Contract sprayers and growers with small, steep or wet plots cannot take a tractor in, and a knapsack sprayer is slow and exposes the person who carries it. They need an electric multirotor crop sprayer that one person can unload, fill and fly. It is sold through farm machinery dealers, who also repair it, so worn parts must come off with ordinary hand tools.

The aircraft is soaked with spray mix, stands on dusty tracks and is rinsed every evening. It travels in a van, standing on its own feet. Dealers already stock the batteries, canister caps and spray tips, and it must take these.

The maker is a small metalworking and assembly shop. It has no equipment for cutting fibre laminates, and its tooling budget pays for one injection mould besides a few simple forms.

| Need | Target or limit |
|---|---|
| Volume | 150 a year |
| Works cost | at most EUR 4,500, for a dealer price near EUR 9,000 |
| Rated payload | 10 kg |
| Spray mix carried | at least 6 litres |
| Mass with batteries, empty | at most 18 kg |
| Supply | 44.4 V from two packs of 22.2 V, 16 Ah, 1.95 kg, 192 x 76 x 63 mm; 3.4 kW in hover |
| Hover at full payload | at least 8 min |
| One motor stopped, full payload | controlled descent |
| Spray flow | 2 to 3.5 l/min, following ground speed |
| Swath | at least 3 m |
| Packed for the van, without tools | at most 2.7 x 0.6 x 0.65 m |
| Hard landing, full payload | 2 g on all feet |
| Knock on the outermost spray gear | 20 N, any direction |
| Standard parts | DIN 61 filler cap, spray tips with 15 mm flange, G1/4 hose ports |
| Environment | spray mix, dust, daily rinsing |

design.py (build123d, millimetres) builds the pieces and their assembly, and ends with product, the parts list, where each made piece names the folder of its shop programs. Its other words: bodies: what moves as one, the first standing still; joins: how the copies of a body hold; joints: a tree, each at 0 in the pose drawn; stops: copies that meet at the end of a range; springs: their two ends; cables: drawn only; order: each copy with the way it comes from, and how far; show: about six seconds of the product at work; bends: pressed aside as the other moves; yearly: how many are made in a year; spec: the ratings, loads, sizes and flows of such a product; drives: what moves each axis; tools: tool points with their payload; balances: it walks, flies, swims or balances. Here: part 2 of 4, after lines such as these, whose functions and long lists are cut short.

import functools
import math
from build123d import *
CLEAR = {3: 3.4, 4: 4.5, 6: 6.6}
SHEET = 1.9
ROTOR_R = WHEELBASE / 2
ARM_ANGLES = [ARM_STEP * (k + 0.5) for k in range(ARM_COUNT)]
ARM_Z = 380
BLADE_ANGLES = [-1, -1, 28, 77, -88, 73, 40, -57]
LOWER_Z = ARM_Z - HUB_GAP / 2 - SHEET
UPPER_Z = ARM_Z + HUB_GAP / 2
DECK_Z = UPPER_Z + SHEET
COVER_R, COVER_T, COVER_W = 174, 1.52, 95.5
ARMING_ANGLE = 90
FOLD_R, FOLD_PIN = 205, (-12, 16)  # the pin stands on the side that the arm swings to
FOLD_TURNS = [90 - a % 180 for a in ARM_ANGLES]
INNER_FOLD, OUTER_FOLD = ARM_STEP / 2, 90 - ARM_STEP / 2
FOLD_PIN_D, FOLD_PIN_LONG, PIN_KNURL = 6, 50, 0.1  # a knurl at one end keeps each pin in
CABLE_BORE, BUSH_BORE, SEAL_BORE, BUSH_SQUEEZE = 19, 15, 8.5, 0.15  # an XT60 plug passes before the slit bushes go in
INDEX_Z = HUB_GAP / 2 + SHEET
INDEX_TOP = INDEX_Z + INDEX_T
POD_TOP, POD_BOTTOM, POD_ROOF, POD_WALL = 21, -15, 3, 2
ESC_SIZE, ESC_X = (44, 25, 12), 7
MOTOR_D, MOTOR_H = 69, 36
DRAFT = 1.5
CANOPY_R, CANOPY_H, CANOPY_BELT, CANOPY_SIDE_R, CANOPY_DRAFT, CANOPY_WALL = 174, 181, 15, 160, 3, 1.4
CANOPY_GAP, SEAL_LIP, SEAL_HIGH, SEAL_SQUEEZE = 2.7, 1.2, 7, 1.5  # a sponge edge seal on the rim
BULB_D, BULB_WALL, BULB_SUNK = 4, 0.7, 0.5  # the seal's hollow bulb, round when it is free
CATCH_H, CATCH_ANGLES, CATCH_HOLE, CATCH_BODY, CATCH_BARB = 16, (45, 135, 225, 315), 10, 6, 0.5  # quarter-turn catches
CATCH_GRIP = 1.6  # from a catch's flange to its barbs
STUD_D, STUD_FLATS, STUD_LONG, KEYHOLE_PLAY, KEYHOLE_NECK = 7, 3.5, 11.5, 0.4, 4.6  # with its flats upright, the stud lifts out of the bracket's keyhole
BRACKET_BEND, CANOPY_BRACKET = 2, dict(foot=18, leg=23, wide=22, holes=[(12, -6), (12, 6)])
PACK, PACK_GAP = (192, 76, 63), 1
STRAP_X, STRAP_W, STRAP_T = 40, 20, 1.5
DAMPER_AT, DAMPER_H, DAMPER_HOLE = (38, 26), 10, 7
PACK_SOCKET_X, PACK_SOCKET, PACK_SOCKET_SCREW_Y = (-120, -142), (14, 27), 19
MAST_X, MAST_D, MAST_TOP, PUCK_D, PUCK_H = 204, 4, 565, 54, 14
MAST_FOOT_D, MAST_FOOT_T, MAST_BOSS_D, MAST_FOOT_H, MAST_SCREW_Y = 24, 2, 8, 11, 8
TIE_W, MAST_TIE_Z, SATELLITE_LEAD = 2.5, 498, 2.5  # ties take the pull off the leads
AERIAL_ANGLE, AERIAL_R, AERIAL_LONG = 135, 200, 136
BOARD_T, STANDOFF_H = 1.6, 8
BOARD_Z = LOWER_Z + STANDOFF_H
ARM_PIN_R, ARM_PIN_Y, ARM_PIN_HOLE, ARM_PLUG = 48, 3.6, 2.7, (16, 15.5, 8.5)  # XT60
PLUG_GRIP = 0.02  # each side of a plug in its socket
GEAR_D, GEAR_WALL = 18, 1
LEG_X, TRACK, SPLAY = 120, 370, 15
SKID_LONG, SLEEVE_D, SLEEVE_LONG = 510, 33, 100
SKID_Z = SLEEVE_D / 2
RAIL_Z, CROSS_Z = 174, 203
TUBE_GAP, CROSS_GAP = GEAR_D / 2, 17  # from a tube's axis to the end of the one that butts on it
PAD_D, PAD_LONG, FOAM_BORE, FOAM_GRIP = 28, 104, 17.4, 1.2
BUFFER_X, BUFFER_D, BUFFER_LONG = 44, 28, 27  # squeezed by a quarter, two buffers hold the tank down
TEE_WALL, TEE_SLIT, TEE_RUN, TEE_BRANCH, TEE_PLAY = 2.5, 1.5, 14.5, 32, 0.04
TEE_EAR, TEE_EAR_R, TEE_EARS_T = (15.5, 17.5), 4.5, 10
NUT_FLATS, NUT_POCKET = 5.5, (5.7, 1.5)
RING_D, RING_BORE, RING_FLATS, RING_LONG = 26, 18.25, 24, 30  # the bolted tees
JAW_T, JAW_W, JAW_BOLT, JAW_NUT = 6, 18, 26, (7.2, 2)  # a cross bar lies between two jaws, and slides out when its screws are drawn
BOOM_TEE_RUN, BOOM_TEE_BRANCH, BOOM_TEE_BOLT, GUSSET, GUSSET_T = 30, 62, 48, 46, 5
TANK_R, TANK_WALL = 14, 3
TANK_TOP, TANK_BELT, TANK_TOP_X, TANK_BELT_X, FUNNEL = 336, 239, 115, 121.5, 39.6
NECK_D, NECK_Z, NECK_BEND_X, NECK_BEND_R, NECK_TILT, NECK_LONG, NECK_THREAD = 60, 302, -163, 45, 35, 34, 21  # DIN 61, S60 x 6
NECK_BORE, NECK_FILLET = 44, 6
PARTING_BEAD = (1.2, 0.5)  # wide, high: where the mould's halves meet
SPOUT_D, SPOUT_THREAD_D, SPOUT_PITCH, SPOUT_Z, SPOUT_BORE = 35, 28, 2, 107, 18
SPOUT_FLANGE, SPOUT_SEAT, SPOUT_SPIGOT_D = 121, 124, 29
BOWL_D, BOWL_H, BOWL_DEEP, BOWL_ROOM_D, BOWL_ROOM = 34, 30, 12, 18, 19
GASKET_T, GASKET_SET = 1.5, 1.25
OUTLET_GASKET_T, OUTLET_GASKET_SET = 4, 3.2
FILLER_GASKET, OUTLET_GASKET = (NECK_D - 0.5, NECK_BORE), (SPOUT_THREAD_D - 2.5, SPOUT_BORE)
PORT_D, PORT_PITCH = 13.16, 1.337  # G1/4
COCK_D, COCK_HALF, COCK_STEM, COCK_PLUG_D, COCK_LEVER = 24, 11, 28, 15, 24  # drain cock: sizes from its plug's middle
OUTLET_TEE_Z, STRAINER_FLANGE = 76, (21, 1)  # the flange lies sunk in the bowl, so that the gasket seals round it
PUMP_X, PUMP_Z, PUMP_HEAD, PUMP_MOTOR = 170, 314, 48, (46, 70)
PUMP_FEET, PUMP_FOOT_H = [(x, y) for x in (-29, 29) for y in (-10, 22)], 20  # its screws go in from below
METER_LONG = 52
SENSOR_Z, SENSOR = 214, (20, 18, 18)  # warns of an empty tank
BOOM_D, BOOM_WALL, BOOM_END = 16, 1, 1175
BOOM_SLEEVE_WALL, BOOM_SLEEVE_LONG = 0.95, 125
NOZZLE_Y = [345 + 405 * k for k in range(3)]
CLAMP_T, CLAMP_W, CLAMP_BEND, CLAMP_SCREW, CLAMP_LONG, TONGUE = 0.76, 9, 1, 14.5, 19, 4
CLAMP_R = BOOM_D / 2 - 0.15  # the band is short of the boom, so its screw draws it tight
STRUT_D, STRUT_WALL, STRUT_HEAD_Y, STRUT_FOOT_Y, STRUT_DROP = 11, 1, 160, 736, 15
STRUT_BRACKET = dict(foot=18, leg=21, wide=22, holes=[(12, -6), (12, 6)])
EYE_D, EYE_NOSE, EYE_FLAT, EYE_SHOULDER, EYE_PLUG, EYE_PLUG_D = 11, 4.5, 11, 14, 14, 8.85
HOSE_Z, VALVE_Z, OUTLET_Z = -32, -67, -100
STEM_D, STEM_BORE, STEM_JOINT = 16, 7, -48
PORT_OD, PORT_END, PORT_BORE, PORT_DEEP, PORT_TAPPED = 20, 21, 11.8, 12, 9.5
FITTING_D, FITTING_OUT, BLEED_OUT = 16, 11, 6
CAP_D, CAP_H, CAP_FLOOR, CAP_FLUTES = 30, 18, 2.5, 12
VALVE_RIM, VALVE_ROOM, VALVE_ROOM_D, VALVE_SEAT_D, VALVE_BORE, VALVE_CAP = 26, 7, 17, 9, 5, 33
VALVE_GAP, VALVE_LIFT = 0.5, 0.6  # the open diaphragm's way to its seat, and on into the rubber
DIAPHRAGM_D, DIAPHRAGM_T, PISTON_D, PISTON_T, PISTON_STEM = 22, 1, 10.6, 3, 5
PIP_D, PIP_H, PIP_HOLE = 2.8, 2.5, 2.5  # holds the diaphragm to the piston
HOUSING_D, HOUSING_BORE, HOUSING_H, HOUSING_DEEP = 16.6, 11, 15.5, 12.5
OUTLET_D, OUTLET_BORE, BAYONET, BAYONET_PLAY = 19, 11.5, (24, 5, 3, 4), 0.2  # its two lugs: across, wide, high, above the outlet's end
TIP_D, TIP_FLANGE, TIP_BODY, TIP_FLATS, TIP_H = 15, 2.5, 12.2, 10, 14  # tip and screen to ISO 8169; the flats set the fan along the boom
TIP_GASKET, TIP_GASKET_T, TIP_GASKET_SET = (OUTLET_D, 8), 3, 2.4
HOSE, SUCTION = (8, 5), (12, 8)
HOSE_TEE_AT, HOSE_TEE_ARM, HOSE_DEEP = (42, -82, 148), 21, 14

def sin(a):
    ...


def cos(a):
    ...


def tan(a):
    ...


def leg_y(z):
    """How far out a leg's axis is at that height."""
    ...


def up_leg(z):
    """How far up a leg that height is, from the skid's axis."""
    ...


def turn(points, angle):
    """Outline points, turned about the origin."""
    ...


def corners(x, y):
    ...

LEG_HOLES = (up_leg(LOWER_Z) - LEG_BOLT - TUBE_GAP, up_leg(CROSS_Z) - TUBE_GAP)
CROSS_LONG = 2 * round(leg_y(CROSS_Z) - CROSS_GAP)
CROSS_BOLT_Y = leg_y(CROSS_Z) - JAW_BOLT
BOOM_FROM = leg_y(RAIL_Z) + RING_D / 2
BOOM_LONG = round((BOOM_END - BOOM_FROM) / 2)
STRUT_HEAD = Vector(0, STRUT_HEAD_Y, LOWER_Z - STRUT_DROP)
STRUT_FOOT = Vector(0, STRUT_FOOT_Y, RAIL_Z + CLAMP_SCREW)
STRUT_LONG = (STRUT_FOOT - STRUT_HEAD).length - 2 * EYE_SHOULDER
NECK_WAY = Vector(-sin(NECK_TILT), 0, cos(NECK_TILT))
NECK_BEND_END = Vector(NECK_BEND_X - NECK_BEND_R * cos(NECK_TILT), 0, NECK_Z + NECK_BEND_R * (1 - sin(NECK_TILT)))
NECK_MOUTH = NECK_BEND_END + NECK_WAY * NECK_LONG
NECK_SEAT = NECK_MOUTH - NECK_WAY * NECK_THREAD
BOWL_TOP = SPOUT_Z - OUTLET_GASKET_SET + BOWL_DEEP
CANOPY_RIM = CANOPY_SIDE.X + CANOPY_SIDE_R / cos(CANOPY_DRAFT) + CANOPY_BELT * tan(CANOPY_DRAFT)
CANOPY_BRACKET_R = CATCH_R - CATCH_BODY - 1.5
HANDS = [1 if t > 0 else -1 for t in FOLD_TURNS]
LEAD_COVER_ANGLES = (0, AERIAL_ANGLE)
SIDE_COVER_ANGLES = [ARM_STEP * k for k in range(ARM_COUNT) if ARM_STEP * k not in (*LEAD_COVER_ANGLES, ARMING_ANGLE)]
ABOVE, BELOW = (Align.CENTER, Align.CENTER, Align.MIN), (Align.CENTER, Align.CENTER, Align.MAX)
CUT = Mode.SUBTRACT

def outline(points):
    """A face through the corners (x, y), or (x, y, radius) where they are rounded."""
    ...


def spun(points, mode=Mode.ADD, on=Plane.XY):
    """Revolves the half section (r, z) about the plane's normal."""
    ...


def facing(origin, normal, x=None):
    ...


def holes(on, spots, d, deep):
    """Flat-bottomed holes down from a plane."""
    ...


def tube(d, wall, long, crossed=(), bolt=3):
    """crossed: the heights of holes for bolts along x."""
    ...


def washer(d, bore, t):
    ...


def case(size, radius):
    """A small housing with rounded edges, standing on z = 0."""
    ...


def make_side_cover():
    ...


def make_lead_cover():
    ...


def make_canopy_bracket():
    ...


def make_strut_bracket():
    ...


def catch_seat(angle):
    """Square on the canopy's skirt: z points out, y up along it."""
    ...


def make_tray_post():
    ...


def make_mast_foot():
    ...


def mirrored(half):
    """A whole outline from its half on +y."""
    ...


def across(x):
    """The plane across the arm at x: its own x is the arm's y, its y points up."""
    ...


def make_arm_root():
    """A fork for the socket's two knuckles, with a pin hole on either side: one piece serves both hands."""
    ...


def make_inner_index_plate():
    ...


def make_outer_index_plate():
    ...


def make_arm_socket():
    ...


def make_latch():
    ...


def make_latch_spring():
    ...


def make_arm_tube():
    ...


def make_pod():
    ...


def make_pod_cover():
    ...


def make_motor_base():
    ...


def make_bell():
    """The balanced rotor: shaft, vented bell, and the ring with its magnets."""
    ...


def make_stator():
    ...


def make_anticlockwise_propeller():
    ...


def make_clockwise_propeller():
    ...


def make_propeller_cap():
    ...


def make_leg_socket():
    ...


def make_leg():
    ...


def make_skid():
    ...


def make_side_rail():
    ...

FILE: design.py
def make_cross_bar():
    return tube(GEAR_D, GEAR_WALL, CROSS_LONG, [CROSS_LONG / 2 + s * CROSS_BOLT_Y for s in (1, -1)], 4)


def make_skid_sleeve():
    return washer(SLEEVE_D, FOAM_BORE, SLEEVE_LONG)


def make_tank_pad():
    return washer(PAD_D, FOAM_BORE, PAD_LONG)


def make_tank_buffer():
    with BuildPart() as buffer:
        Cylinder(BUFFER_D / 2, BUFFER_LONG, align=ABOVE)
    return buffer.part


TEE_SCREWS = [(s * TEE_EAR[0], TEE_EAR[1]) for s in (1, -1)]
RUN, BRANCH = facing((0, 0, 0), (1, 0, 0), (0, 0, -1)), facing((0, 0, 0), (0, 1, 0), (0, 0, -1))


def make_square_tee():
    """The run lies along x, the branch along y. Two screws across one slit grip both tubes."""
    r, root, (x, y) = GEAR_D / 2 + TEE_WALL, GEAR_D / 2 + 0.5, TEE_EAR
    ear = [(2, root), (y - TEE_EAR_R, root), (y - TEE_EAR_R, x + TEE_EAR_R, 3), (y + TEE_EAR_R, x + TEE_EAR_R, 3), (TEE_BRANCH - 5, root)]
    with BuildPart() as tee:
        with Locations(RUN):
            Cylinder(r, 2 * TEE_RUN)
        with Locations(BRANCH.offset(1)):
            Cylinder(r - 0.2, TEE_BRANCH - 1, align=ABOVE)
        extrude(outline([(b, a, *radius) for a, b, *radius in mirrored(ear)]), TEE_EARS_T / 2, both=True)
        for side in (1, -1):  # a pocket for the nut on each face, so that the tee has no hand
            with BuildSketch(Plane.XY.offset(side * TEE_EARS_T / 2)), Locations(*TEE_SCREWS):
                Circle(TEE_EAR_R - 0.4)
                RegularPolygon(NUT_POCKET[0] / 2, 6, major_radius=False, mode=CUT)
            extrude(amount=side * NUT_POCKET[1])
        with Locations(RUN):
            Cylinder(GEAR_D / 2, 4 * TEE_BRANCH, mode=CUT)
        with Locations(BRANCH.offset(1)):
            Cylinder((GEAR_D + TEE_PLAY) / 2, TEE_BRANCH, align=ABOVE, mode=CUT)
        Box(4 * TEE_BRANCH, 2 * TEE_BRANCH, TEE_SLIT, align=(Align.CENTER, Align.MIN, Align.CENTER), mode=CUT)
        holes(Plane.XY.offset(TEE_EARS_T / 2), TEE_SCREWS, CLEAR[3], TEE_EARS_T)
    return tee.part


def bolt_seat(on, spots):
    """Holes for M3 bolts through a ring, along the plane's normal, with a flat for head and nut."""
    holes(on.offset(RING_D), spots, 3.2, 2 * RING_D)
    holes(on.offset(RING_FLATS / 2 + 2), spots, 8, 2)
    holes(on.offset(-RING_FLATS / 2), spots, 8, 2)


def make_slanted_tee():
    """A ring bolted to the leg, with two level jaws that point inward along y."""
    leg, high, reach = facing((0, 0, 0), (0, sin(SPLAY), cos(SPLAY)), (1, 0, 0)), RING_BORE / 2 + JAW_T, JAW_BOLT + 7
    with BuildPart() as tee:
        extrude(outline([(-JAW_W / 2, 0), (JAW_W / 2, 0), (JAW_W / 2, reach, 7), (-JAW_W / 2, reach, 7)]), high, both=True)
        extrude(Plane.YZ * outline(mirrored([(reach + 1, RING_BORE / 2), (CROSS_GAP - 1.5, RING_BORE / 2, 1)])), JAW_W, both=True, mode=CUT)
        with Locations(leg):
            Cylinder(RING_D / 2, RING_LONG)
            Cylinder(RING_BORE / 2, 2 * RING_LONG, mode=CUT)
        bolt_seat(across(0), [(0, 0)])
        holes(Plane.XY.offset(high), [(0, JAW_BOLT)], 4.2, 2 * high)
        with BuildSketch(Plane.XY.offset(high)), Locations((0, JAW_BOLT)):
            RegularPolygon(JAW_NUT[0] / 2, 6, major_radius=False)
        extrude(amount=-JAW_NUT[1], mode=CUT)
    return tee.part


def make_boom_tee():
    """A long closed socket with gussets, bolted to the side rail; one bolt frees the half boom for the road."""
    with BuildPart() as tee:
        with Locations(RUN):
            Cylinder(RING_D / 2, 2 * BOOM_TEE_RUN)
        with Locations(BRANCH):
            Cylinder(RING_D / 2 - 0.2, BOOM_TEE_BRANCH, align=ABOVE)
        extrude(outline([(2 - BOOM_TEE_RUN, 0), (BOOM_TEE_RUN - 2, 0), (BOOM_TEE_RUN - 2, RING_D / 2), (RING_D / 2 - 2, GUSSET), (2 - RING_D / 2, GUSSET), (2 - BOOM_TEE_RUN, RING_D / 2)]), GUSSET_T / 2, both=True)
        with Locations(RUN):
            Cylinder(RING_BORE / 2, 4 * BOOM_TEE_RUN, mode=CUT)
        spun([(0, RING_D / 2), (RING_BORE / 2, RING_D / 2), (RING_BORE / 2, BOOM_TEE_BRANCH - 0.8), (RING_BORE / 2 + 0.8, BOOM_TEE_BRANCH), (0, BOOM_TEE_BRANCH)], CUT, BRANCH)
        bolt_seat(Plane.XY, [(0, 0), (0, BOOM_TEE_BOLT)])
    return tee.part


# Tank
@functools.cache
def tank_form(inset):
    """The closed tank, less inset all round. Its sides lie on the legs' pads and its funnel on those of the cross bars."""
    top, throat = TANK_TOP - TANK_R, 0.04
    side = (TANK_R + PAD_D / 2 - FOAM_GRIP) / cos(SPLAY)
    rows = [(TANK_BELT - (1 - throat) * TANK_BELT_X * tan(FUNNEL), throat * TANK_BELT_X, throat * (leg_y(TANK_BELT) - side)), (TANK_BELT, TANK_BELT_X, leg_y(TANK_BELT) - side), (top, TANK_TOP_X, leg_y(top) - side)]
    hoops = [[Vector(x, y, z) for x, y in corners(a, b)] for z, a, b in rows]
    sides = [[low[k - 1], low[k], high[k], high[k - 1]] for low, high in zip(hoops, hoops[1:]) for k in range(4)]
    core = Solid(Shell([Face(Wire.make_polygon(f)) for f in [hoops[0][::-1], *sides, hoops[-1]]]))
    with BuildPart(mode=Mode.PRIVATE) as form:
        add(core)
        offset(amount=TANK_R - inset, kind=Kind.ARC)
        with BuildLine() as neck:
            Line((-TANK_TOP_X + 15, 0, NECK_Z), (NECK_BEND_X, 0, NECK_Z))
            TangentArc((NECK_BEND_X, 0, NECK_Z), NECK_BEND_END, tangent=(-1, 0, 0))
            Line(NECK_BEND_END, NECK_SEAT - NECK_WAY * inset)
        with BuildSketch(facing((-TANK_TOP_X + 15, 0, NECK_Z), (-1, 0, 0), (0, 0, -1))):
            Circle(NECK_D / 2 - inset)
        sweep(path=neck.wire())
        fillet(form.edges(Select.NEW), NECK_FILLET + inset)
        spun([(0, SPOUT_SEAT + inset), (SPOUT_D / 2 - inset, SPOUT_SEAT + inset), (SPOUT_D / 2 - inset, RAIL_Z), (0, RAIL_Z)])
    return form.part


def make_tank():
    outside, inside, (wide, high) = tank_form(0), tank_form(TANK_WALL), PARTING_BEAD
    parting = Plane.XZ.to_local_coords(section(outside, Plane.XZ).face())
    short_of_seat = [(NECK_SEAT.X + x, NECK_SEAT.Z + z) for x, z in turn([(NECK_D, -2), (-NECK_D, -2)], NECK_TILT)]
    with BuildPart() as tank:
        add(outside)
        with BuildSketch(Plane.XZ):
            add(parting)
            offset(amount=high)
            add(outline([(-NECK_Z, SPOUT_SEAT + 2), (NECK_Z, SPOUT_SEAT + 2), (NECK_Z, ARM_Z), *short_of_seat]), mode=Mode.INTERSECT)
        extrude(amount=wide / 2, both=True)
        add(inside, mode=CUT)
        holes(facing(NECK_SEAT, NECK_WAY), [(0, 0)], NECK_BORE, TANK_WALL + 1)
        holes(Plane.XY.offset(SPOUT_SEAT + TANK_WALL), [(0, 0)], SPOUT_SPIGOT_D, TANK_WALL)
    return tank.part


SPOUT_LEAD_IN = 1.3  # at 30 degrees, to below the thread's root
SPOUT_THREADED = [(SPOUT_THREAD_D / 2 - SPOUT_LEAD_IN, SPOUT_Z), (SPOUT_THREAD_D / 2, SPOUT_Z + SPOUT_LEAD_IN * tan(30)), (SPOUT_THREAD_D / 2, SPOUT_FLANGE), (SPOUT_D / 2, SPOUT_FLANGE)]
SPOUT_WELDED = [(SPOUT_SPIGOT_D / 2 - 0.5, SPOUT_SEAT + TANK_WALL), (SPOUT_SPIGOT_D / 2, SPOUT_SEAT + TANK_WALL - 0.5), (SPOUT_SPIGOT_D / 2, SPOUT_SEAT), (SPOUT_D / 2, SPOUT_SEAT)]
SPOUT_RELIEF = (SPOUT_THREAD_D - 2.8, 3)


def make_spout():
    d, wide = SPOUT_RELIEF
    with BuildPart() as spout:
        spun([(SPOUT_BORE / 2, SPOUT_Z), *SPOUT_THREADED, *SPOUT_WELDED[::-1], (SPOUT_BORE / 2, SPOUT_SEAT + TANK_WALL)])
        spun([(d / 2, SPOUT_FLANGE - wide), (SPOUT_D, SPOUT_FLANGE - wide), (SPOUT_D, SPOUT_FLANGE), (d / 2, SPOUT_FLANGE)], CUT)
    return spout.part


BOWL_OUTSIDE = [(BOWL_D / 2 - 0.6, 0), (BOWL_D / 2, -0.6), (BOWL_D / 2, -BOWL_ROOM), (BOWL_D / 2 - 6, -BOWL_H)]
STRAINER_SEAT_R, STRAINER_SEAT_Z = STRAINER_FLANGE[0] / 2 + 0.4, -BOWL_DEEP - STRAINER_FLANGE[1]
BOWL_SUMP = [(STRAINER_SEAT_R, -BOWL_DEEP), (STRAINER_SEAT_R, STRAINER_SEAT_Z), (BOWL_ROOM_D / 2, STRAINER_SEAT_Z), (BOWL_ROOM_D / 2, -BOWL_ROOM)]
BOWL_INSIDE = [(SPOUT_THREAD_D / 2, 0), (SPOUT_THREAD_D / 2, -BOWL_DEEP), *BOWL_SUMP, (PORT_D / 2, -BOWL_ROOM)]


def make_outlet_bowl():
    with BuildPart() as bowl:
        spun(BOWL_OUTSIDE + [(PORT_D / 2, -BOWL_H)] + BOWL_INSIDE[::-1])
    return bowl.part


def make_outlet_gasket():
    return washer(*OUTLET_GASKET, OUTLET_GASKET_T)


def make_filler_gasket():
    return washer(*FILLER_GASKET, GASKET_T)


# Boom
BOOM_BOLT = [BOOM_TEE_BOLT - RING_D / 2]


def make_boom_tube(crossed=()):
    return tube(BOOM_D, BOOM_WALL, BOOM_LONG, crossed)


def make_boom_sleeve(crossed=()):
    return tube(GEAR_D, BOOM_SLEEVE_WALL, BOOM_SLEEVE_LONG, crossed)


def make_strut():
    return tube(STRUT_D, STRUT_WALL, STRUT_LONG)


EYE_PROFILE = [(EYE_D / 2 - 2, -EYE_NOSE), (EYE_D / 2 - 1, 1 - EYE_NOSE), (EYE_D / 2 - 1, EYE_FLAT - 3), (EYE_D / 2, EYE_FLAT), (EYE_D / 2, EYE_SHOULDER), (EYE_PLUG_D / 2, EYE_SHOULDER),
               (EYE_PLUG_D / 2, EYE_SHOULDER + EYE_PLUG - 0.6), (EYE_PLUG_D / 2 - 0.6, EYE_SHOULDER + EYE_PLUG)]


def make_strut_eye():
    with BuildPart() as eye:
        spun([(0, -EYE_NOSE), *EYE_PROFILE, (0, EYE_SHOULDER + EYE_PLUG)])
        with Locations(*[(s * (TONGUE + EYE_D) / 2, 0, EYE_FLAT + 1) for s in (1, -1)]):
            Box(EYE_D, 2 * EYE_D, 2 * EYE_FLAT, align=BELOW, mode=CUT)
        holes(across(TONGUE), [(0, 0)], 3.2, 2 * TONGUE)
    return eye.part


CLAMP_KNEE = math.degrees(math.asin((TONGUE / 2 + CLAMP_T + CLAMP_BEND) / (CLAMP_R + CLAMP_T + CLAMP_BEND)))
CLAMP_NECK = (CLAMP_R + CLAMP_T + CLAMP_BEND) * cos(CLAMP_KNEE)


def make_boom_clamp():
    """A strip round the boom, whose two legs are drawn onto a tongue."""
    def edge(x, r):
        knee, bend = (r * sin(CLAMP_KNEE), -r * cos(CLAMP_KNEE)), (x, -CLAMP_NECK)
        for s in (1, -1):
            Line((s * x, -CLAMP_LONG), (s * x, -CLAMP_NECK))
            TangentArc((s * bend[0], bend[1]), (s * knee[0], knee[1]), tangent=(0, 1))
        ThreePointArc(knee, (0, r), (-knee[0], knee[1]))

    with BuildPart() as clamp:
        with BuildSketch(Plane.XZ):
            with BuildLine():
                edge(TONGUE / 2, CLAMP_R)
                edge(TONGUE / 2 + CLAMP_T, CLAMP_R + CLAMP_T)
                for s in (1, -1):
                    Line((s * TONGUE / 2, -CLAMP_LONG), (s * (TONGUE / 2 + CLAMP_T), -CLAMP_LONG))
            make_face()
        extrude(amount=CLAMP_W / 2, both=True)
        holes(across(TONGUE), [(0, -CLAMP_SCREW)], CLEAR[3], 2 * TONGUE)
    return clamp.part


# Bought: nozzle
OUTBOARD, INBOARD, DOWNWARD = facing((0, 0, 0), (0, 1, 0), (0, 0, 1)), facing((0, 0, 0), (0, -1, 0), (0, 0, 1)), facing((0, 0, 0), (0, 0, -1), (0, 1, 0))
VALVE_SEAT = VALVE_RIM - DIAPHRAGM_T - VALVE_GAP
CAP_TOP = TIP_GASKET_SET + TIP_FLANGE + CAP_FLOOR - CAP_H


def fluted(on, start):
    """The outside of a cap, from its mouth at start along the plane's normal."""
    taper = CAP_H * tan(DRAFT)
    spun([(0, start), (CAP_D / 2, start), (CAP_D / 2 - taper, start + CAP_H, 1.5), (0, start + CAP_H)], on=on)
    with Locations(on.offset(start)), PolarLocations(CAP_D / 2 + 1.6, CAP_FLUTES, start_angle=180 / CAP_FLUTES):
        Cone(2.4, 2.4 + taper, CAP_H, align=ABOVE, mode=CUT)


def make_valve_body():
    """The hose tee with its tongue, the stem, the anti-drip valve with its cap, and the outlet with two lugs."""
    tee, valve = (facing((0, 0, z), (0, 1, 0), (0, 0, 1)) for z in (HOSE_Z, VALVE_Z))
    waist, feed, (lugs, wide, high, above) = [(STEM_D / 2, 5), (PORT_OD / 2, 9), (PORT_OD / 2, PORT_END - 1), (PORT_OD / 2 - 1, PORT_END)], (VALVE_ROOM_D + VALVE_SEAT_D) / 4, BAYONET
    with BuildPart() as body:
        fluted(valve, VALVE_CAP - CAP_H)
        spun([(0, 0), (STEM_D / 2 - 1, 0), (12, VALVE_ROOM - 1.5), (12, VALVE_RIM), (0, VALVE_RIM)], on=valve)
        spun([(0, -PORT_END), *[(r, -y) for r, y in waist[::-1]], *waist, (0, PORT_END)], on=tee)
        spun([(0, HOSE_Z), (STEM_D / 2 - 1, HOSE_Z), (STEM_D / 2 - 1, HOSE_Z - 7), (STEM_D / 2, HOSE_Z - 10), (STEM_D / 2, STEM_JOINT + 0.4), (STEM_D / 2 - 0.4, STEM_JOINT), (STEM_D / 2, STEM_JOINT - 0.4),
              (STEM_D / 2, OUTLET_Z + 15), (OUTLET_D / 2, OUTLET_Z + 12), (OUTLET_D / 2, OUTLET_Z), (0, OUTLET_Z)])
        with BuildSketch(Plane.XY.offset(OUTLET_Z + above)):
            Circle(lugs / 2)
            Rectangle(wide, lugs, mode=Mode.INTERSECT)
        extrude(amount=high)
        extrude(Plane.YZ * outline([(-12, HOSE_Z + 6), (12, HOSE_Z + 6), (7, -CLAMP_SCREW - 4, 4), (7, 4.5 - CLAMP_SCREW, 3), (-7, 4.5 - CLAMP_SCREW, 3), (-7, -CLAMP_SCREW - 4, 4)]), TONGUE / 2, both=True)
        holes(across(TONGUE), [(0, -CLAMP_SCREW)], CLEAR[3], 2 * TONGUE)
        port = [(STEM_BORE / 2, PORT_END - PORT_DEEP), (PORT_BORE / 2, PORT_END - PORT_DEEP), (PORT_BORE / 2, PORT_END - PORT_TAPPED), (PORT_D / 2, PORT_END - PORT_TAPPED), (PORT_D / 2, PORT_END)]  # G1/4
        spun([(0, -PORT_END), *[(r, -y) for r, y in port[::-1]], *port, (0, PORT_END)], CUT, tee)
        holes(Plane.XY.offset(HOSE_Z), [(0, 0)], STEM_BORE - 0.4, HOSE_Z - VALVE_Z - feed + 1)
        holes(valve.offset(VALVE_ROOM + 1), [(feed, 0)], 3.4, VALVE_ROOM + 1)
        spun([(0, -1), (VALVE_BORE / 2, -1), (VALVE_BORE / 2, VALVE_SEAT), (VALVE_SEAT_D / 2, VALVE_SEAT), (VALVE_SEAT_D / 2, VALVE_ROOM), (VALVE_ROOM_D / 2, VALVE_ROOM), (VALVE_ROOM_D / 2, VALVE_RIM - DIAPHRAGM_T + 0.25),
              (DIAPHRAGM_D / 2, VALVE_RIM - DIAPHRAGM_T + 0.25), (DIAPHRAGM_D / 2, VALVE_RIM + 3.5), (HOUSING_D / 2, VALVE_RIM + 3.5), (HOUSING_D / 2, VALVE_CAP), (0, VALVE_CAP)], CUT, valve)
        spun([(0, VALVE_Z + 3), (STEM_BORE / 2, VALVE_Z + 3), (STEM_BORE / 2, OUTLET_Z + 20), (OUTLET_BORE / 2, OUTLET_Z + 17), (OUTLET_BORE / 2, OUTLET_Z + 1), (TIP_D / 2 + 0.1, OUTLET_Z + 1), (TIP_D / 2 + 0.1, OUTLET_Z), (0, OUTLET_Z)], CUT)
    return body.part


def make_spring_housing():
    r = HOUSING_D / 2
    with BuildPart() as housing:
        spun([(HOUSING_BORE / 2, 0), (DIAPHRAGM_D / 2, 0), (DIAPHRAGM_D / 2, 3.5), (r, 3.5), (r - 0.3, HOUSING_H, 3), (0, HOUSING_H), (0, HOUSING_DEEP), (HOUSING_BORE / 2, HOUSING_DEEP)])
        holes(Plane.XY.offset(HOUSING_H), [(0, 4.6)], 1.2, HOUSING_H - HOUSING_DEEP)  # vent
    return housing.part


def make_diaphragm():
    with BuildPart() as diaphragm:
        Cylinder(DIAPHRAGM_D / 2, DIAPHRAGM_T, align=BELOW)
        spun([(0, 0), (PIP_D / 2, 0), (PIP_D / 2, PIP_H, 0.5), (0, PIP_H)])
    return diaphragm.part


def make_valve_piston():
    with BuildPart() as piston:
        spun([(0, 0), (PISTON_D / 2, 0), (PISTON_D / 2, PISTON_T), (PISTON_STEM / 2, PISTON_T), (PISTON_STEM / 2, HOUSING_DEEP), (0, HOUSING_DEEP)])
        holes(Plane.XY.offset(PIP_H + 0.5), [(0, 0)], PIP_HOLE, PIP_H + 0.5)
    return piston.part


def tip_key(grow):
    """The tip's shoulder, with its two flats."""
    with BuildSketch(mode=Mode.PRIVATE) as key:
        Circle(TIP_BODY / 2 + grow)
        Rectangle(TIP_FLATS + 2 * grow, TIP_D, mode=Mode.INTERSECT)
    return key.face()


def make_nozzle_cap():
    """z points down from the outlet's end. The lugs enter along x, and a quarter turn brings them to their stop."""
    (lugs, wide, high, above), floor, play = BAYONET, TIP_GASKET_SET + TIP_FLANGE, BAYONET_PLAY
    with BuildPart() as cap:
        fluted(Plane.XY, CAP_TOP)
        spun([(0, CAP_TOP), (OUTLET_D / 2 + play, CAP_TOP), (OUTLET_D / 2 + play, TIP_GASKET_SET), (TIP_D / 2 + 0.1, TIP_GASKET_SET), (TIP_D / 2 + 0.1, floor), (0, floor)], CUT)
        extrude(Plane.XY.offset(floor) * tip_key(0.1), CAP_FLOOR, dir=(0, 0, 1), mode=CUT)
        with BuildSketch(Plane.XY.offset(CAP_TOP)):
            Circle(lugs / 2 + play)
            Rectangle(CAP_D, wide + 2 * play, mode=Mode.INTERSECT)
        extrude(amount=-CAP_TOP - above + play, mode=CUT)
        with BuildSketch(Plane.XY.offset(-above - high)):
            Circle(lugs / 2 + play)
            for a in (0, 180):
                add(outline(turn([(-wide / 2 - play, wide / 2 + play), (-wide / 2 - play, CAP_D), (-CAP_D, wide / 2 + play)], a)), mode=CUT)
        extrude(amount=high + play, mode=CUT)
    return cap.part


def make_tip_gasket():
    return washer(*TIP_GASKET, TIP_GASKET_T)


def make_spray_tip():
    with BuildPart() as tip:
        Cylinder(TIP_D / 2, TIP_FLANGE, align=ABOVE)
        extrude(tip_key(0), TIP_FLANGE + CAP_FLOOR + 1.5, dir=(0, 0, 1))
        spun([(0, TIP_FLANGE), (TIP_FLATS / 2 - 0.2, TIP_FLANGE), (TIP_FLATS / 2 - 0.5, TIP_H, 2.5), (0, TIP_H)])
        spun([(0, 0), (3, 0), (3, TIP_H - 6), (0.5, TIP_H - 3), (0.5, TIP_H), (0, TIP_H)], CUT)
        extrude(Plane.XZ * outline([(0, TIP_H - 2.5), (1.3, TIP_H + 1), (-1.3, TIP_H + 1)]), 8, both=True, mode=CUT)
    return tip.part


# Bought: liquid
def screen(flange, d, long):
    """A thimble of 50 mesh in a slotted cage, on a flange 1 thick."""
    with BuildPart() as thimble:
        spun([(d / 2 - 1, 0), (flange / 2, 0), (flange / 2, 1), (d / 2, 1), (d / 2, long), (0, long), (0, long - 1), (d / 2 - 1, long - 1)])
        with Locations((0, 0, long / 2 + 0.5)), PolarLocations(0, 2, angular_range=180):
            Box(d + 1, d / 2.5, long - 4, mode=CUT)
    return thimble.part


PORT_THREAD = [(5.5, 0.3), (5.5, 4.5), (PORT_D / 2, 5), (PORT_D / 2, PORT_DEEP), (FITTING_D / 2, PORT_DEEP)]
FITTING_END = PORT_DEEP + FITTING_OUT


def make_hose_fitting():
    r, stop = FITTING_D / 2, FITTING_END - HOSE_DEEP
    with BuildPart() as fitting:
        spun([(HOSE[1] / 2, 0.3), *PORT_THREAD, (r, FITTING_END - 5), (r - 1.5, FITTING_END - 3), (r - 2.7, FITTING_END - 3), (r - 2.7, FITTING_END - 1.5), (r - 1, FITTING_END - 1.5), (r - 1, FITTING_END),
              (HOSE[0] / 2, FITTING_END), (HOSE[0] / 2, stop), (HOSE[1] / 2, stop)])
    return fitting.part


BLEED_END, BLEED_SEAT = PORT_DEEP + BLEED_OUT, PORT_DEEP + 0.5


def make_bleed_valve():
    """Its vent points along +x."""
    with BuildPart() as valve:
        spun([(1.5, 0.3), *PORT_THREAD, (FITTING_D / 2, BLEED_END, 1), (3, BLEED_END), (3, BLEED_SEAT), (1.5, BLEED_SEAT)])
        holes(facing((FITTING_D / 2, 0, BLEED_SEAT + 1), (1, 0, 0)), [(0, 0)], 1.8, FITTING_D / 2)
    return valve.part


def make_bleed_screw():
    with BuildPart() as plug:
        spun([(0, BLEED_SEAT), (2.2, BLEED_SEAT), (2.2, BLEED_SEAT + 2.5), (3, BLEED_SEAT + 2.5), (3, BLEED_END + 0.5), (7, BLEED_END + 0.5), (7, BLEED_END + 5, 1.5), (0, BLEED_END + 5)])
        with Locations((0, 0, BLEED_END)), PolarLocations(7.6, CAP_FLUTES):
            Cylinder(1.2, 6, align=ABOVE, mode=CUT)
    return plug.part


def push_in_port(on, start, end, hose):
    """A socket for a hose along the plane's normal, with its release collar."""
    r = hose[0] / 2
    spun([(0, start), (r + 2.5, start), (r + 3.2, end - HOSE_DEEP), (r + 3.2, end - 3), (r + 1.5, end - 3), (r + 1.5, end - 1.5), (r + 3, end - 1.5), (r + 3, end), (0, end)], on=on)


def push_in_bore(on, start, end, hose):
    spun([(0, start), (hose[1] / 2, start), (hose[1] / 2, end - HOSE_DEEP), (hose[0] / 2, end - HOSE_DEEP), (hose[0] / 2, end), (0, end)], CUT, on)


def make_hose_tee():
    ports = (OUTBOARD, INBOARD, across(0))
    with BuildPart() as tee:
        Box(15, 15, 15)
        fillet(tee.edges(), 3)
        for on in ports:
            push_in_port(on, 5, HOSE_TEE_ARM + 2, HOSE)
        for on in ports:
            push_in_bore(on, -1, HOSE_TEE_ARM + 2, HOSE)
    return tee.part


OUTLET_TEE_RISE, OUTLET_TEE_ARM = BOWL_TOP - BOWL_H - OUTLET_TEE_Z, 26
COCK_X = HOSE_DEEP - OUTLET_TEE_ARM - COCK_STEM


def make_outlet_tee():
    """The suction hose leaves ahead; the drain cock plugs in astern."""
    rise, ports = OUTLET_TEE_RISE, (across(0), facing((0, 0, 0), (-1, 0, 0)))
    with BuildPart() as tee:
        spun([(0, -10), (10, -10, 7), (10, rise), (PORT_D / 2, rise), (PORT_D / 2, rise + 8), (0, rise + 8)])
        for on in ports:
            push_in_port(on, 3, OUTLET_TEE_ARM, SUCTION)
        for on in ports:
            push_in_bore(on, -1, OUTLET_TEE_ARM, SUCTION)
        holes(Plane.XY.offset(rise + 8), [(0, 0)], SUCTION[1] + 0.5, rise + 13)
    return tee.part


def make_drain_cock():
    """Its stem points ahead, into the tee; the drain hose is pushed in astern."""
    astern, end = facing((0, 0, 0), (-1, 0, 0)), COCK_STEM + 2
    with BuildPart() as cock:
        with Locations(OUTBOARD):
            Cylinder(COCK_D / 2, 2 * COCK_HALF)
        with Locations(across(0)):
            Cylinder(SUCTION[0] / 2, COCK_STEM, align=ABOVE)
        push_in_port(astern, 5, end, SUCTION)
        push_in_bore(astern, 0, end, SUCTION)
        holes(across(COCK_STEM), [(0, 0)], SUCTION[1], COCK_STEM)
        with Locations(OUTBOARD):
            Cylinder(COCK_PLUG_D / 2 + 0.02, 4 * COCK_HALF, mode=CUT)
    return cock.part


def make_cock_plug():
    """Drawn shut: its bore stands across the flow, and its lever points up."""
    r, h = COCK_PLUG_D / 2, COCK_HALF
    with BuildPart() as plug:
        spun([(0, -h - 2), (r + 1.5, -h - 2), (r + 1.5, -h - 0.05), (r, -h - 0.05), (r, h + 0.05), (r + 1.5, h + 0.05), (r + 1.5, h + 5), (0, h + 5)], on=OUTBOARD)
        with Locations((0, h + 1, 0)):
            Box(8, 4, COCK_LEVER, align=(Align.CENTER, Align.MIN, Align.MIN))
        holes(Plane.XY.offset(r + 1), [(0, 0)], SUCTION[1], 2 * r + 2)
    return plug.part


def make_filler_neck():
    r, bore = NECK_D / 2, NECK_BORE / 2
    with BuildPart() as neck:
        spun([(bore + 2, 0), (r, 0), (r, -NECK_THREAD), (bore, -NECK_THREAD), (bore, -NECK_THREAD - TANK_WALL), (bore - 2, -NECK_THREAD - TANK_WALL), (bore - 2, 3 - NECK_THREAD), (bore + 2, 7 - NECK_THREAD)])
    return neck.part


FILLER_CAP_D, FILLER_CAP_H, FILLER_CAP_DEEP = 68, 23, 20


def make_filler_cap():
    r = FILLER_CAP_D / 2
    with BuildPart() as cap:
        spun([(NECK_D / 2, 0), (r, 0), (r - 0.5, FILLER_CAP_H, 3), (1, FILLER_CAP_H), (1, FILLER_CAP_DEEP), (NECK_D / 2, FILLER_CAP_DEEP)])
        with Locations((0, 0, 4)), PolarLocations(r + 1.2, 20):
            Cylinder(2.2, FILLER_CAP_H, align=ABOVE, mode=CUT)
    return cap.part


PUMP_OUTLET = PUMP_HEAD / 2 + 18

def make_pump():
    h, foot = PUMP_HEAD / 2, LOWER_Z - PUMP_Z
    with BuildPart() as pump:
        Box(PUMP_HEAD, PUMP_HEAD, PUMP_HEAD)
        fillet(pump.edges().filter_by(Axis.Y), 8)
        spun([(0, h), (PUMP_MOTOR[0] / 2, h), (PUMP_MOTOR[0] / 2, h + PUMP_MOTOR[1], 4), (0, h + PUMP_MOTOR[1])], on=OUTBOARD)
        with BuildSketch(Plane.XY.offset(foot - PUMP_FOOT_H)), Locations((0, sum(y for _, y in PUMP_FEET) / 4)):
            RectangleRounded(PUMP_FEET[3][0] - PUMP_FEET[0][0] + 10, PUMP_FEET[3][1] - PUMP_FEET[0][1] + 10, 5)
        extrude(amount=6)
        with Locations(*[(x, y, h) for x, y in PUMP_FEET]):
            Cylinder(4.8, foot - h, align=ABOVE)
        holes(Plane.XY.offset(foot), PUMP_FEET, CLEAR[4], PUMP_FOOT_H)
        push_in_port(INBOARD, h - 1, PUMP_OUTLET, HOSE)
        push_in_bore(INBOARD, 0, PUMP_OUTLET, HOSE)
        spun([(0, -12), (15, -12), (15, 4), (0, 4)], CUT, OUTBOARD)  # pumping chamber
        spun([(0, 0), (4, 0), (4, h - 9), (PORT_D / 2, h - 9), (PORT_D / 2, h), (0, h)], CUT, DOWNWARD)
        spun([(0, 8), (10, 8), (10, 20), (3.03, 20), (3.03, 30), (16, 30), (16, 82), (3.03, 82), (3.03, h + PUMP_MOTOR[1]), (0, h + PUMP_MOTOR[1])], CUT, OUTBOARD)
    return pump.part


def make_pump_rotor():
    with BuildPart() as rotor:
        spun([(0, 10), (3, 10), (3, 30.1), (15.5, 30.1), (15.5, 81.9), (3, 81.9), (3, 93), (0, 93)], on=OUTBOARD)
        spun([(0, 10), (7, 10), (7, 18), (0, 18)], on=facing((0, 0, 1.5), (0, 1, 0)))  # eccentric
    return rotor.part


def make_flow_meter():
    with BuildPart() as meter:
        spun([(0, -8), (PORT_D / 2, -8), (PORT_D / 2, 0), (9, 0), (9, METER_LONG - 20), (0, METER_LONG - 20)], on=DOWNWARD)
        with Locations(facing((0, 0, -17), (1, 0, 0))):
            Cylinder(14, 22)
        push_in_port(DOWNWARD, METER_LONG - 21, METER_LONG, SUCTION)
        push_in_bore(DOWNWARD, -8, METER_LONG, SUCTION)
    return meter.part


def make_liquid_sensor():
    with BuildPart() as sensor:
        with BuildSketch():
            RectangleRounded(*SENSOR[:2], 3)
            Circle(SUCTION[0] / 2, mode=CUT)
            Rectangle(SENSOR[0], SUCTION[0] - 1.5, align=(Align.MAX, Align.CENTER), mode=CUT)
        extrude(amount=SENSOR[2])
    return sensor.part


def hose(points, start, end, size):
    """A hose that leaves one socket along start, runs through the points, and enters the other along end."""
    first, last, lead = Vector(points[0]), Vector(points[-1]), HOSE_DEEP + 4
    with BuildPart() as line:
        with BuildLine() as path:
            Line(first, first + Vector(start) * lead)
            Spline(first + Vector(start) * lead, *points[1:-1], last - Vector(end) * lead, tangents=(start, end), tangent_scalars=(1, 1))
            Line(last - Vector(end) * lead, last)
        with BuildSketch(facing(first, start)):
            Circle(size[0] / 2)
            Circle(size[1] / 2, mode=CUT)
        sweep(path=path.wire())
    return line.part


HOSE_STOP, HOSE_LEVEL = PORT_END + FITTING_OUT - HOSE_DEEP, RAIL_Z + HOSE_Z
LINK_LONG = NOZZLE_Y[1] - NOZZLE_Y[0] - 2 * HOSE_STOP


def in_hose_tee(way):
    return Vector(HOSE_TEE_AT) + Vector(way) * (HOSE_TEE_ARM + 2 - HOSE_DEEP)


def make_suction_hose():
    first, last = (OUTLET_TEE_ARM - HOSE_DEEP, 0, OUTLET_TEE_Z), (PUMP_X, 0, PUMP_Z - PUMP_HEAD / 2 - METER_LONG + HOSE_DEEP)
    with BuildPart() as line:
        with BuildLine() as path:
            FilletPolyline(first, (62, 0, OUTLET_TEE_Z), (62, 0, 166), (PUMP_X, 0, 178), last, radius=30)
        with BuildSketch(facing(first, (1, 0, 0))):
            Circle(SUCTION[0] / 2)
            Circle(SUCTION[1] / 2, mode=CUT)
        sweep(path=path.wire())
    return line.part


def make_delivery_hose():
    points = [(PUMP_X, HOSE_DEEP - PUMP_OUTLET, PUMP_Z), (165, -95, 302), (156, -140, 268), (152, -164, 230), (151, -142, 190), (140, -105, 162), (105, -84, 150), in_hose_tee((1, 0, 0))]
    return hose(points, (0, -1, 0), (-1, 0, 0), HOSE)


def make_left_feed_hose():
    points = [in_hose_tee((0, 1, 0)), (41, 0, 141), (28, 62, 145), (8, 140, 112), (0, 200, 78), (0, 228, 78), (0, 258, 118), (0, 286, 138), (0, NOZZLE_Y[0] - HOSE_STOP, HOSE_LEVEL)]
    return hose(points, (0, 1, 0), (0, 1, 0), HOSE)


def make_right_feed_hose():
    points = [in_hose_tee((0, -1, 0)), (46, -150, 152), (48, -190, 154), (22, -217, 152), (-6, -190, 147), (20, -163, 143), (46, -192, 140), (28, -246, 141), (0, -NOZZLE_Y[0] + HOSE_STOP, HOSE_LEVEL)]
    return hose(points, (0, -1, 0), (0, -1, 0), HOSE)


def link_hose(first, second):
    return hose([(0, 0, 0), (0, 0.27 * LINK_LONG, first), (0, 0.7 * LINK_LONG, second), (0, LINK_LONG, 0)], (0, 1, 0), (0, 1, 0), HOSE)


def tube_plug(d, wall):
    r = d / 2 - wall
    ribs = [p for z in (-11, -7.5, -4) for p in ((r - 0.5, z), (r + 0.25, z + 1.2), (r + 0.25, z + 1.6), (r - 0.5, z + 1.6))]
    with BuildPart() as plug:
        spun([(r - 1.5, -11), *ribs, (r - 0.5, 0), (d / 2, 0), (d / 2, 2, 1), (0, 2), (0, 0.8), (r - 1.5, 0.8)])
    return plug.part


# Bought: canopy
def make_canopy_seal():
    """A channel on the rim, with a hollow bulb under it."""
    outer, inner = ([(CANOPY_RIM - inset - z * tan(CANOPY_DRAFT), z) for z in (CANOPY_GAP, SEAL_HIGH)] for inset in (0.15, CANOPY_WALL - 0.15))
    foot, flat = CANOPY_GAP - BULB_WALL, BULB_D - SEAL_SQUEEZE + BULB_SUNK
    spread = math.pi * (BULB_D - flat) / 2
    with BuildPart() as seal:
        with BuildSketch(Plane.XZ):
            add(outline([(inner[0][0] - SEAL_LIP, foot), (outer[0][0] + SEAL_LIP, foot), (outer[1][0] + SEAL_LIP, SEAL_HIGH, 0.8), *outer[::-1], *inner, (inner[1][0] - SEAL_LIP, SEAL_HIGH, 0.8)]))
            with Locations(((inner[0][0] + outer[0][0]) / 2, flat / 2 - BULB_SUNK)):
                SlotCenterToCenter(spread, flat)
                SlotCenterToCenter(spread, flat - 2 * BULB_WALL, mode=CUT)
        revolve(axis=Axis.Z)
    return seal.part


def make_canopy_catch():
    """The fixed part: a flange outside the canopy, and four barbed fingers that spring out behind it."""
    r, bore = CATCH_HOLE / 2, STUD_D / 2 + 0.05
    with BuildPart() as housing:
        spun([(bore, 1.8), (r + 2, 1.8, 0.8), (r + 2, 0), (r, 0), (r, -CATCH_GRIP), (r + CATCH_BARB, -CATCH_GRIP), (r - 0.3, -CATCH_BODY), (bore, -CATCH_BODY),
              (bore, 1 - CATCH_BODY), (r - 0.7, 1 - CATCH_BODY), (r - 0.7, 0), (bore, 0)])
        with Locations((0, 0, 1 - CATCH_BODY)), PolarLocations(0, 2, angular_range=180):
            Box(2 * CATCH_HOLE, 1, CATCH_BODY - 1, align=ABOVE, mode=CUT)
    return housing.part


def make_catch_stud():
    """Drawn shut: wing and flats lie level."""
    r = STUD_D / 2
    with BuildPart() as stud:
        spun([(0, -STUD_LONG), (r - 0.5, -STUD_LONG), (r, 0.5 - STUD_LONG), (r, 1.85), (r + 1.5, 1.85), (r + 1.5, 3.5, 0.8), (0, 3.5)])
        extrude(Plane.XZ * outline([(-5, 3), (5, 3), (9, 4.5, 1), (9, 10, 3), (-9, 10, 3), (-9, 4.5, 1)]), 1.25, both=True)
        with Locations(*[(0, s * (STUD_FLATS + STUD_D) / 2, -CATCH_BODY) for s in (1, -1)]):
            Box(2 * STUD_D, STUD_D, STUD_LONG, align=BELOW, mode=CUT)
    return stud.part


# Bought: electrics
def make_battery():
    with BuildPart() as pack:
        Box(*PACK, align=ABOVE)
        fillet(pack.edges(), 4)
    return pack.part


def make_strap():
    y, top = PACK[1] + PACK_GAP / 2, SHEET + PACK[2]
    with BuildPart() as strap:
        for grow, mode in ((STRAP_T, Mode.ADD), (0, CUT)):
            extrude(Plane.YZ * outline([(-y - grow, -grow, 0.1 + grow), (y + grow, -grow, 0.1 + grow), (y + grow, top + grow, 4 + grow), (-y - grow, top + grow, 4 + grow)]), STRAP_W / 2, both=True, mode=mode)
    return strap.part


def pack_key(grow):
    """The section of a pack's plug: two cut corners let it in one way only."""
    x, y = PACK_SOCKET[0] / 2 - 1 + grow, PACK_SOCKET[1] / 2 - 1 + grow
    return outline([(-x, -y), (x, -y), (x, y - 3), (x - 3, y), (3 - x, y), (-x, y - 3)])


def make_pack_socket():
    with BuildPart() as socket:
        with BuildSketch():
            RectangleRounded(PACK_SOCKET[0] + 3, 2 * PACK_SOCKET_SCREW_Y + 9, 3)
        extrude(amount=-7)
        with BuildSketch():
            RectangleRounded(*PACK_SOCKET, 1)
        extrude(amount=11, both=True)
        extrude(Plane.XY.offset(11) * pack_key(0), -9, mode=CUT)
        holes(Plane.XY, [(0, PACK_SOCKET_SCREW_Y), (0, -PACK_SOCKET_SCREW_Y)], 3, 7)
    return socket.part


def make_pack_plug():
    with BuildPart() as plug:
        add(case((*PACK_SOCKET, 18), 2))
        extrude(pack_key(PLUG_GRIP), -8.5)
    return plug.part


def make_arming_plug():
    """A pack's plug whose two contacts are bridged by a loop, to pull it by."""
    body = make_pack_plug()
    with BuildPart() as plug:
        add(body)
        with BuildSketch(Plane.XY.offset(17)), Locations((0, 8.5)):
            Circle(3)
        revolve(axis=Axis((0, 0, 17), (1, 0, 0)), revolution_arc=180)
    return plug.part


def keyed(grow):
    """An XT60's section, with its two cut corners."""
    y, z = ARM_PLUG[1] / 2 - 1 + grow, ARM_PLUG[2] / 2 - 1 + grow
    return outline([(u, v + ARM_PLUG[2] / 2) for u, v in [(-y, -z), (y - 2, -z), (y, 2 - z), (y, z - 2), (y - 2, z), (-y, z)]])


def make_arm_power_socket():
    with BuildPart() as socket:
        extrude(Plane.YZ * keyed(1), ARM_PLUG[0])
        extrude(across(ARM_PLUG[0]) * keyed(0), -7.5, mode=CUT)
    return socket.part


def make_arm_power_plug():
    with BuildPart() as plug:
        extrude(Plane.YZ * keyed(1), ARM_PLUG[0])
        extrude(Plane.YZ * keyed(PLUG_GRIP), -7)
    return plug.part


def make_damper():
    r, low, high = DAMPER_HOLE / 2, -SHEET, DAMPER_H + SHEET
    with BuildPart() as damper:
        spun([(2, low - 1.5), (r + 0.7, low - 1.5), (r + 0.7, low), (r, low), (r, 0), (5.5, 0), (7, DAMPER_H / 2, 8), (5.5, DAMPER_H), (r, DAMPER_H), (r, high), (r + 0.7, high), (r + 0.7, high + 1.5), (2, high + 1.5)])
    return damper.part


def grommet(hole, bore, wall, lip):
    r, thick = hole / 2, max(lip, 1)
    with BuildPart() as eyelet:
        spun([(bore / 2, -thick), (r + lip, -thick, lip / 2), (r + lip, 0), (r, 0), (r, wall), (r + lip, wall), (r + lip, wall + thick, lip / 2), (bore / 2, wall + thick)])
    return eyelet.part


def cable_tie(long, wide):
    """Drawn closed round a bundle of that size, with its head on +x."""
    with BuildPart() as tie:
        with BuildSketch():
            RectangleRounded(long + 2, wide + 2, wide / 2 + 0.9)
            RectangleRounded(long, wide, wide / 2 - 0.1, mode=CUT)
        extrude(amount=TIE_W)
        with Locations((long / 2 + 0.5, 0, 0)):
            Box(3.5, 4.5, TIE_W + 1.5, align=(Align.MIN, Align.CENTER, Align.MIN))
    return tie.part


def cable_bush(bore, long):
    """Drawn free: the hole squeezes its wall by that share."""
    r, flange = (CABLE_BORE + BUSH_SQUEEZE * (CABLE_BORE - bore)) / 2, CABLE_BORE / 2 + 1.5
    with BuildPart() as liner:
        spun([(bore / 2, -long), (CABLE_BORE / 2 - 0.3, -long), (r, 1.5 - long), (r, 0), (flange, 0), (flange, 1), (bore / 2, 1)])
    return liner.part


def make_puck():
    with BuildPart() as puck:
        spun([(0, 0), (PUCK_D / 2, 0, 2), (PUCK_D / 2, PUCK_H - 3, 7), (PUCK_D / 4, PUCK_H, 20), (0, PUCK_H)])
        holes(Plane.XY.offset(8), [(0, MAST_SCREW_Y), (0, -MAST_SCREW_Y)], 3, 8)
    return puck.part


def make_aerial():
    with BuildPart() as aerial:
        spun([(0, -AERIAL_LONG), (2.6, -AERIAL_LONG, 2), (4.6, -45), (5, -44), (5, -22), (4.2, -21), (4.2, -16), (5, -15), (5, 0), (3, 0), (3, 9), (0, 9)])
    return aerial.part


# Bought: fasteners
def screw(d, long, head, socket, deep):
    with BuildPart() as piece:
        spun([(0, -long), (d / 2 - 0.12 * d, -long), (d / 2, 0.12 * d - long), (d / 2, 0), *head, (0, head[-1][1])] if head else [(0, -long), (d / 2 - 0.12 * d, -long), (d / 2, 0.12 * d - long), (d / 2, 0), (0, 0)])
        with BuildSketch(Plane.XY.offset(head[-1][1] if head else 0)):
            RegularPolygon(socket / 2, 6, major_radius=False)
        extrude(amount=-deep, mode=CUT)
    return piece.part


@functools.cache
def button_screw(d, long):
    r, h = 0.95 * d, 0.55 * d
    return screw(d, long, [(r, 0), (r, 0.15 * h), (0.8 * r, 0.65 * h), (0.45 * r, h)], d / 2 + 0.5, 0.6 * h)


@functools.cache
def cap_screw(d, long):
    r = (1.5 * d + 1) / 2
    return screw(d, long, [(r, 0), (r, 0.9 * d), (0.9 * r, d)], d / 2 + 1, 0.55 * d)


@functools.cache
def nut(d, flats, high, collar=0):
    with BuildPart() as piece:
        with BuildSketch():
            RegularPolygon(flats / 2, 6, major_radius=False)
        extrude(amount=high)
        if collar:
            Cylinder(0.45 * flats, collar, align=ABOVE)
        Cylinder(d / 2, 4 * high, mode=CUT)
    return piece.part


def knurled_pin(d, long, knurled):
    r, crest, edge = d / 2, (d + PIN_KNURL) / 2, d / 10
    with BuildPart() as piece:
        spun([(0, 0), (crest - edge, 0), (crest, edge), (crest, knurled - edge), (r, knurled), (r, long - edge), (r - edge, long), (0, long)])
    return piece.part


def clinch_nut(d, hole, outside, high):
    with BuildPart() as piece:
        spun([(d / 2, -0.9), (hole / 2, -0.9), (hole / 2, 0), (outside / 2, 0), (outside / 2, high), (d / 2, high)])
    return piece.part


# Where the copies stand
def at(origin, normal, x=None):
    return facing(origin, normal, x).location


FLIP = Rot(180, 0, 0)
ARMS = [Rot(0, 0, a) * Pos(0, 0, ARM_Z) for a in ARM_ANGLES]
FOLDS = [a * Pos(FOLD_R, 0, 0) for a in ARMS]
PODS = [a * Pos(ROTOR_R, 0, 0) for a in ARMS]
MOTORS = [p * Pos(0, 0, POD_TOP) for p in PODS]
ROTORS = [m * Rot(0, 0, blade - arm) for m, blade, arm in zip(MOTORS, BLADE_ANGLES, ARM_ANGLES)]
PROPS = [r * Pos(0, 0, MOTOR_H) for r in ROTORS]
SIDES = [Rot(0, 0, 0), Rot(0, 0, 180)]
SIGNS = corners(1, 1)
LEGS = [at((sx * LEG_X, sy * TRACK / 2, SKID_Z), (0, -sy * sin(SPLAY), cos(SPLAY)), (sy, 0, 0)) for sx, sy in SIGNS]
SKID_TEES = [leg * Rot(90, 0, 0) for leg in LEGS]
RAIL_TEES = [leg * at((0, 0, up_leg(RAIL_Z)), (0, -sx * sy, 0), (0, 0, 1)) for leg, (sx, sy) in zip(LEGS, SIGNS)]
SQUARE_TEES = SKID_TEES + RAIL_TEES
TEE_BOLTS = [t * Pos(x, y) for t in SQUARE_TEES for x, y in TEE_SCREWS]
CROSS_TEES = [at((sx * LEG_X, sy * leg_y(CROSS_Z), CROSS_Z), (0, 0, 1), (-sy, 0, 0)) for sx, sy in SIGNS]
JAW_BOLTS = [t * Pos(0, JAW_BOLT, 0) for t in CROSS_TEES]
BOOM_TEES = [s * Pos(0, leg_y(RAIL_Z), RAIL_Z) for s in SIDES]
BOOM_BOLTS = [t * Pos(0, y, 0) for t in BOOM_TEES for y in (0, BOOM_TEE_BOLT)]
BOOMS = [s * at((0, BOOM_FROM, RAIL_Z), (0, 1, 0), (0, 0, 1)) for s in SIDES]
NOZZLES = [s * Pos(0, y, RAIL_Z) for s in SIDES for y in NOZZLE_Y]
VALVES = [n * at((0, VALVE_RIM, VALVE_Z), (0, 1, 0)) for n in NOZZLES]
OUTLETS = [n * Pos(0, 0, OUTLET_Z) * Rot(0, 180, 0) for n in NOZZLES]
PORTS = [n * at((0, s * (PORT_END - PORT_DEEP), HOSE_Z), (0, s, 0), (0, 0, -1)) for n in NOZZLES for s in (-1, 1)]
HOSE_PORTS, END_PORTS = PORTS[:5] + PORTS[6:11], PORTS[5::6]
STRUT_CLAMPS = [s * Pos(0, STRUT_FOOT_Y, RAIL_Z) * Rot(0, 180, 0) for s in SIDES]
CLAMP_SCREWS = [c * at((0, 0, -CLAMP_SCREW), (1, 0, 0)) for c in NOZZLES + STRUT_CLAMPS]
EYES = [s * at(a, b - a, (1, 0, 0)) for s in SIDES for a, b in ((STRUT_HEAD, STRUT_FOOT), (STRUT_FOOT, STRUT_HEAD))]
STRUT_BOLTS = [s * at(STRUT_HEAD, (-1, 0, 0)) for s in SIDES]
LEG_BOLTS = [leg * at((0, 0, TUBE_GAP + z), (sx * sy, 0, 0)) for leg, (sx, sy) in zip(LEGS, SIGNS) for z in LEG_HOLES]
INDEXES = [f * (Pos(0, 0, INDEX_Z) if hand > 0 else Pos(0, 0, INDEX_TOP) * FLIP) for f, hand in zip(FOLDS, HANDS)]  # turned over for the other hand
INNER_ARMS, OUTER_ARMS = ([n for n, t in enumerate(FOLD_TURNS) if abs(t) == angle] for angle in (INNER_FOLD, OUTER_FOLD))
SIDE_COVERS, LEAD_COVERS, (PLUG_COVER,) = ([Rot(0, 0, a) * at((COVER_R - COVER_T / 2, 0, ARM_Z), (1, 0, 0), (0, 1, 0)) for a in angles] for angles in (SIDE_COVER_ANGLES, LEAD_COVER_ANGLES, [ARMING_ANGLE]))
ARMING = PLUG_COVER * Rot(0, 0, 90)
CATCHES = [Pos(0, 0, DECK_Z) * catch_seat(a) for a in CATCH_ANGLES]
CANOPY_BRACKETS = [Rot(0, 0, a) * Pos(CANOPY_BRACKET_R, 0, DECK_Z) * Rot(0, 0, 180) for a in CATCH_ANGLES]
CANOPY_NUTS = [b * Pos(x, y, SHEET) for b in CANOPY_BRACKETS for x, y in CANOPY_BRACKET["holes"]]
STRUT_BRACKETS = [s * Pos(TONGUE / 2, STRUT_HEAD_Y, LOWER_Z) * FLIP for s in SIDES]
STRUT_NUTS = [b * Pos(x, y, SHEET) for b in STRUT_BRACKETS for x, y in STRUT_BRACKET["holes"]]
PACK_PLUGS = [Pos(x, 0, UPPER_Z) * s for x, s in zip(PACK_SOCKET_X, SIDES)]  # back to back, so that both leads to the arming plug leave on its side
FILLER = at(NECK_MOUTH, NECK_WAY)
BOARD_TOP = BOARD_Z + BOARD_T
CONTROLLER_Z = DECK_Z + DAMPER_H + SHEET

if __name__ == "__main__":
    root, socket, latch, latch_spring, arm_tube, pod, pod_cover = make_arm_root(), make_arm_socket(), make_latch(), make_latch_spring(), make_arm_tube(), make_pod(), make_pod_cover()
    inner_index, outer_index, base, bell, stator, esc = make_inner_index_plate(), make_outer_index_plate(), make_motor_base(), make_bell(), make_stator(), case(ESC_SIZE, 3)
    anticlockwise, clockwise, prop_cap = make_anticlockwise_propeller(), make_clockwise_propeller(), make_propeller_cap()
    side_cover, lead_cover, canopy_bracket, catch, stud = make_side_cover(), make_lead_cover(), make_canopy_bracket(), make_canopy_catch(), make_catch_stud()
    strut_bracket, tray_post, mast_foot = make_strut_bracket(), make_tray_post(), make_mast_foot()
    leg_socket, leg, skid, side_rail, cross_bar, skid_sleeve, pad = make_leg_socket(), make_leg(), make_skid(), make_side_rail(), make_cross_bar(), make_skid_sleeve(), make_tank_pad()
    square_tee, slanted_tee, boom_tee, tank_buffer, skid_plug = make_square_tee(), make_slanted_tee(), make_boom_tee(), make_tank_buffer(), tube_plug(GEAR_D, GEAR_WALL)
    root_tube, root_sleeve, boom_tube, boom_sleeve = make_boom_tube(BOOM_BOLT), make_boom_sleeve(BOOM_BOLT), make_boom_tube(), make_boom_sleeve()
    boom_plug, strut, eye, clamp = tube_plug(BOOM_D, BOOM_WALL), make_strut(), make_strut_eye(), make_boom_clamp()
    valve_body, nozzle_cap, housing, diaphragm, piston = make_valve_body(), make_nozzle_cap(), make_spring_housing(), make_diaphragm(), make_valve_piston()
    tip_gasket, tip, tip_screen = make_tip_gasket(), make_spray_tip(), screen(TIP_D, OUTLET_BORE - 2, 15)
    fitting, bleed_valve, bleed_screw, inner_link, outer_link = make_hose_fitting(), make_bleed_valve(), make_bleed_screw(), link_hose(1, -9), link_hose(2, 3)
    battery, strap, pack_socket, pack_plug, damper = make_battery(), make_strap(), make_pack_socket(), make_pack_plug(), make_damper()
